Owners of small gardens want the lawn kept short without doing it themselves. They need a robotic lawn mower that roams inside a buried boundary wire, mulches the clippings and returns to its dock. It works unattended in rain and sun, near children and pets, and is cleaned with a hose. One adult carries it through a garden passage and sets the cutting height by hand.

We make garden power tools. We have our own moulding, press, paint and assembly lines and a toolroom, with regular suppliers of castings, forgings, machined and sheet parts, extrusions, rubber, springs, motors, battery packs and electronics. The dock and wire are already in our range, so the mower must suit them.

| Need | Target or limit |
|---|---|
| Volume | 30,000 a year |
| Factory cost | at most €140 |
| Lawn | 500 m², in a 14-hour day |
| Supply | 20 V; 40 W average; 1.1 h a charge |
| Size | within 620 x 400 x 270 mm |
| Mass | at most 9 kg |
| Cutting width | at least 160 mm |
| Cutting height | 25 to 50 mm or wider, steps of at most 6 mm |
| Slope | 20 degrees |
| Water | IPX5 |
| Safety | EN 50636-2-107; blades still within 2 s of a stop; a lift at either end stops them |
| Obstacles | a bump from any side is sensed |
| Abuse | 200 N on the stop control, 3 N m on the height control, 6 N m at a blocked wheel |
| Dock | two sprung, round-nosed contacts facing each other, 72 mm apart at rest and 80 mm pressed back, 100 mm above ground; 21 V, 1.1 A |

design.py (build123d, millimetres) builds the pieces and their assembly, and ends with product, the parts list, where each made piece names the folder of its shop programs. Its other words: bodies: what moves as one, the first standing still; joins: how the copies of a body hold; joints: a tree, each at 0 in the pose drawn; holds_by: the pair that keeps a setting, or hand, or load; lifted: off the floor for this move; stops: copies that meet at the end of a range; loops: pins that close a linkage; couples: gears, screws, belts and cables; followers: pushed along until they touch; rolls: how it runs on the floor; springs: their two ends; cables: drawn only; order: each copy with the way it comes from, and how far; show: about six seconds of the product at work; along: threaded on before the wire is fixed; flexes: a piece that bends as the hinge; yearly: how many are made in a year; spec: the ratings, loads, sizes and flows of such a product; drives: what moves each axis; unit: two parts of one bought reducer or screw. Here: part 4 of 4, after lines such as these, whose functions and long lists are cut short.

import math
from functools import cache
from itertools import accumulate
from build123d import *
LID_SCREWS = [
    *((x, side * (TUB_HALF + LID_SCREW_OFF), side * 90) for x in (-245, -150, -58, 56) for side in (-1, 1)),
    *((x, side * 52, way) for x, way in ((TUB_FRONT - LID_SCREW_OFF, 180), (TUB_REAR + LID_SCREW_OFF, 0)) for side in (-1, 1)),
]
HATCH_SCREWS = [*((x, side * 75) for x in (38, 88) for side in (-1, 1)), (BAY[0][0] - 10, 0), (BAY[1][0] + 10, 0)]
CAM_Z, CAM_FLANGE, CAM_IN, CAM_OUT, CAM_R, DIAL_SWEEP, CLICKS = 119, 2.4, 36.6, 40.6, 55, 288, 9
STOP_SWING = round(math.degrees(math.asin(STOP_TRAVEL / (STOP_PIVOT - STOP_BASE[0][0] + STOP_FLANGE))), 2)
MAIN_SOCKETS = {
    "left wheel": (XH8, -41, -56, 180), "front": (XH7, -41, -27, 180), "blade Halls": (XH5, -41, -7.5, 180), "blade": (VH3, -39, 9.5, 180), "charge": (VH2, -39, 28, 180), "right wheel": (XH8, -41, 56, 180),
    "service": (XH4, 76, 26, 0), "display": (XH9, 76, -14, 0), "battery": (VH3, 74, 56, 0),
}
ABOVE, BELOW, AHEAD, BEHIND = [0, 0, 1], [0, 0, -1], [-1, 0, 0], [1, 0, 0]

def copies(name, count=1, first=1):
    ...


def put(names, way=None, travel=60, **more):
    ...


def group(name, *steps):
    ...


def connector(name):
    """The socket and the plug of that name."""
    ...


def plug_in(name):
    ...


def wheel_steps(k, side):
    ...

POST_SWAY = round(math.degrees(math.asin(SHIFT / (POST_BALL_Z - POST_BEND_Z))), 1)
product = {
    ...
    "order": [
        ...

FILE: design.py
        group("front board", put("Front board-1"), put(connector("front board")[0], ABOVE, 15)),
        put("@main board", ABOVE, 30), put("@front board", ABOVE, 30), put(copies("Board screw", 6), ABOVE, 30), *map(plug_in, [*MAIN_SOCKETS, "front board"]),
        group("display", put("Display board-1"), put(["Display-1", *copies("Key switch", 4)], ABOVE, 15), put([connector(name)[0] for name in ("display board", "rain")], BELOW, 15), plug_in("display board"), plug_in("rain")),

        group("button", put("Stop button-1"), put("Stop magnet-1", BELOW, 10)),
        group("lid", put("Lid-1"), put([*copies("Rain pin", 2), "Pressure vent-1"], ABOVE, 20), put("Panel nut-3", BELOW, 20), put(copies("Rain contact", 2), BELOW, 45),
              put("@display", BELOW), put(copies("Display screw", 6), BELOW), put("Display window-1", ABOVE, 10), put("Keypad film-1", ABOVE, 10),
              put("Stop spring-1", ABOVE, 40), put("@button", ABOVE, 40), put("Stop collar-1", ABOVE), put(copies("Collar screw", 2), ABOVE), put("Lid seal-1", BELOW, 15)),
        put("@lid", ABOVE, 80), put(copies("Lid screw", len(LID_SCREWS)), ABOVE, 30),
        *(put(name, ABOVE, 30) for name in ("Dial O-ring-1", "Detent ball-1", "Detent spring-1", "Dial-1", "Dial screw-1", "Dial cap-1")),
        *wheel_steps(1, -1), *wheel_steps(2, 1),
        put("Guard bowl-1", BELOW, 40), put(copies("Guard screw", 4), BELOW, 45),
        group("disc", put("Blade disc-1"), *(put(copies(name, 3), BELOW, 20) for name in ("Blade insert", "Blade", "Blade screw"))),
        put("@disc", BELOW, 30), put(copies("Disc screw", 3), BELOW, 30),
        put("Battery-1", BELOW, 40), put("Battery plug-1", BELOW, 40),
        group("hatch", put("Hatch-1"), put(["Hatch gasket-1", "Battery pad-1"], ABOVE, 15)),
        put("@hatch", BELOW, 20), put(copies("Hatch screw", len(HATCH_SCREWS)), BELOW, 20),
        *(put(copies(name, 4), ABOVE, 40) for name in ("Post foot", "Post screw", "Post spring", "Post head")),
        group("cover", put("Cover-1"), put("Bonnet-1", ABOVE, 120), put("Top frame-1", ABOVE, 70), put(copies("Panel screw", 14), BELOW, 40), put("Front lens-1", AHEAD, 20), put("Badge plate-1", ABOVE, 20),
              put([*copies("Cover magnet", 2), *copies("Post socket", 4)], BELOW, 30)),
        put("@cover", path=[[0, 0, 15], [-9, 0, 0], [0, 0, 200]]),
    ],
    "show": [
        {"move": {"dial": DIAL_SWEEP / 2}, "seconds": 0.8},
        {"move": {"dial": -DIAL_SWEEP / 4}, "seconds": 0.8},
        {"move": {"roll": 600, "disc": 2880}, "seconds": 2, "steady": True},
        {"move": {"post 1": POST_SWAY, "disc": 3240}, "seconds": 0.3},
        {"move": {"post 1": 0, "roll": 400, "disc": 4320, "caster.turn": 180}, "seconds": 1},
        {"move": {"roll": 700, "disc": 5760, "caster.turn": 360}, "seconds": 1},
        {"move": {"stop": STOP_SWING}, "seconds": 0.3},
        {"move": {"stop": 0}, "seconds": 0.3},
    ],
    "spec": {
        "size": [560, 375, 240], "grams": 8000, "volts": 20, "watts": 40, "ip": 25, "run_hours": 1.1,
        "loads": [{"on": "Stop button-1", "newtons": 200, "way": BELOW}, {"joint": "dial", "newton_metres": 3}, {"joint": "left wheel", "newton_metres": 6}],
    },
}
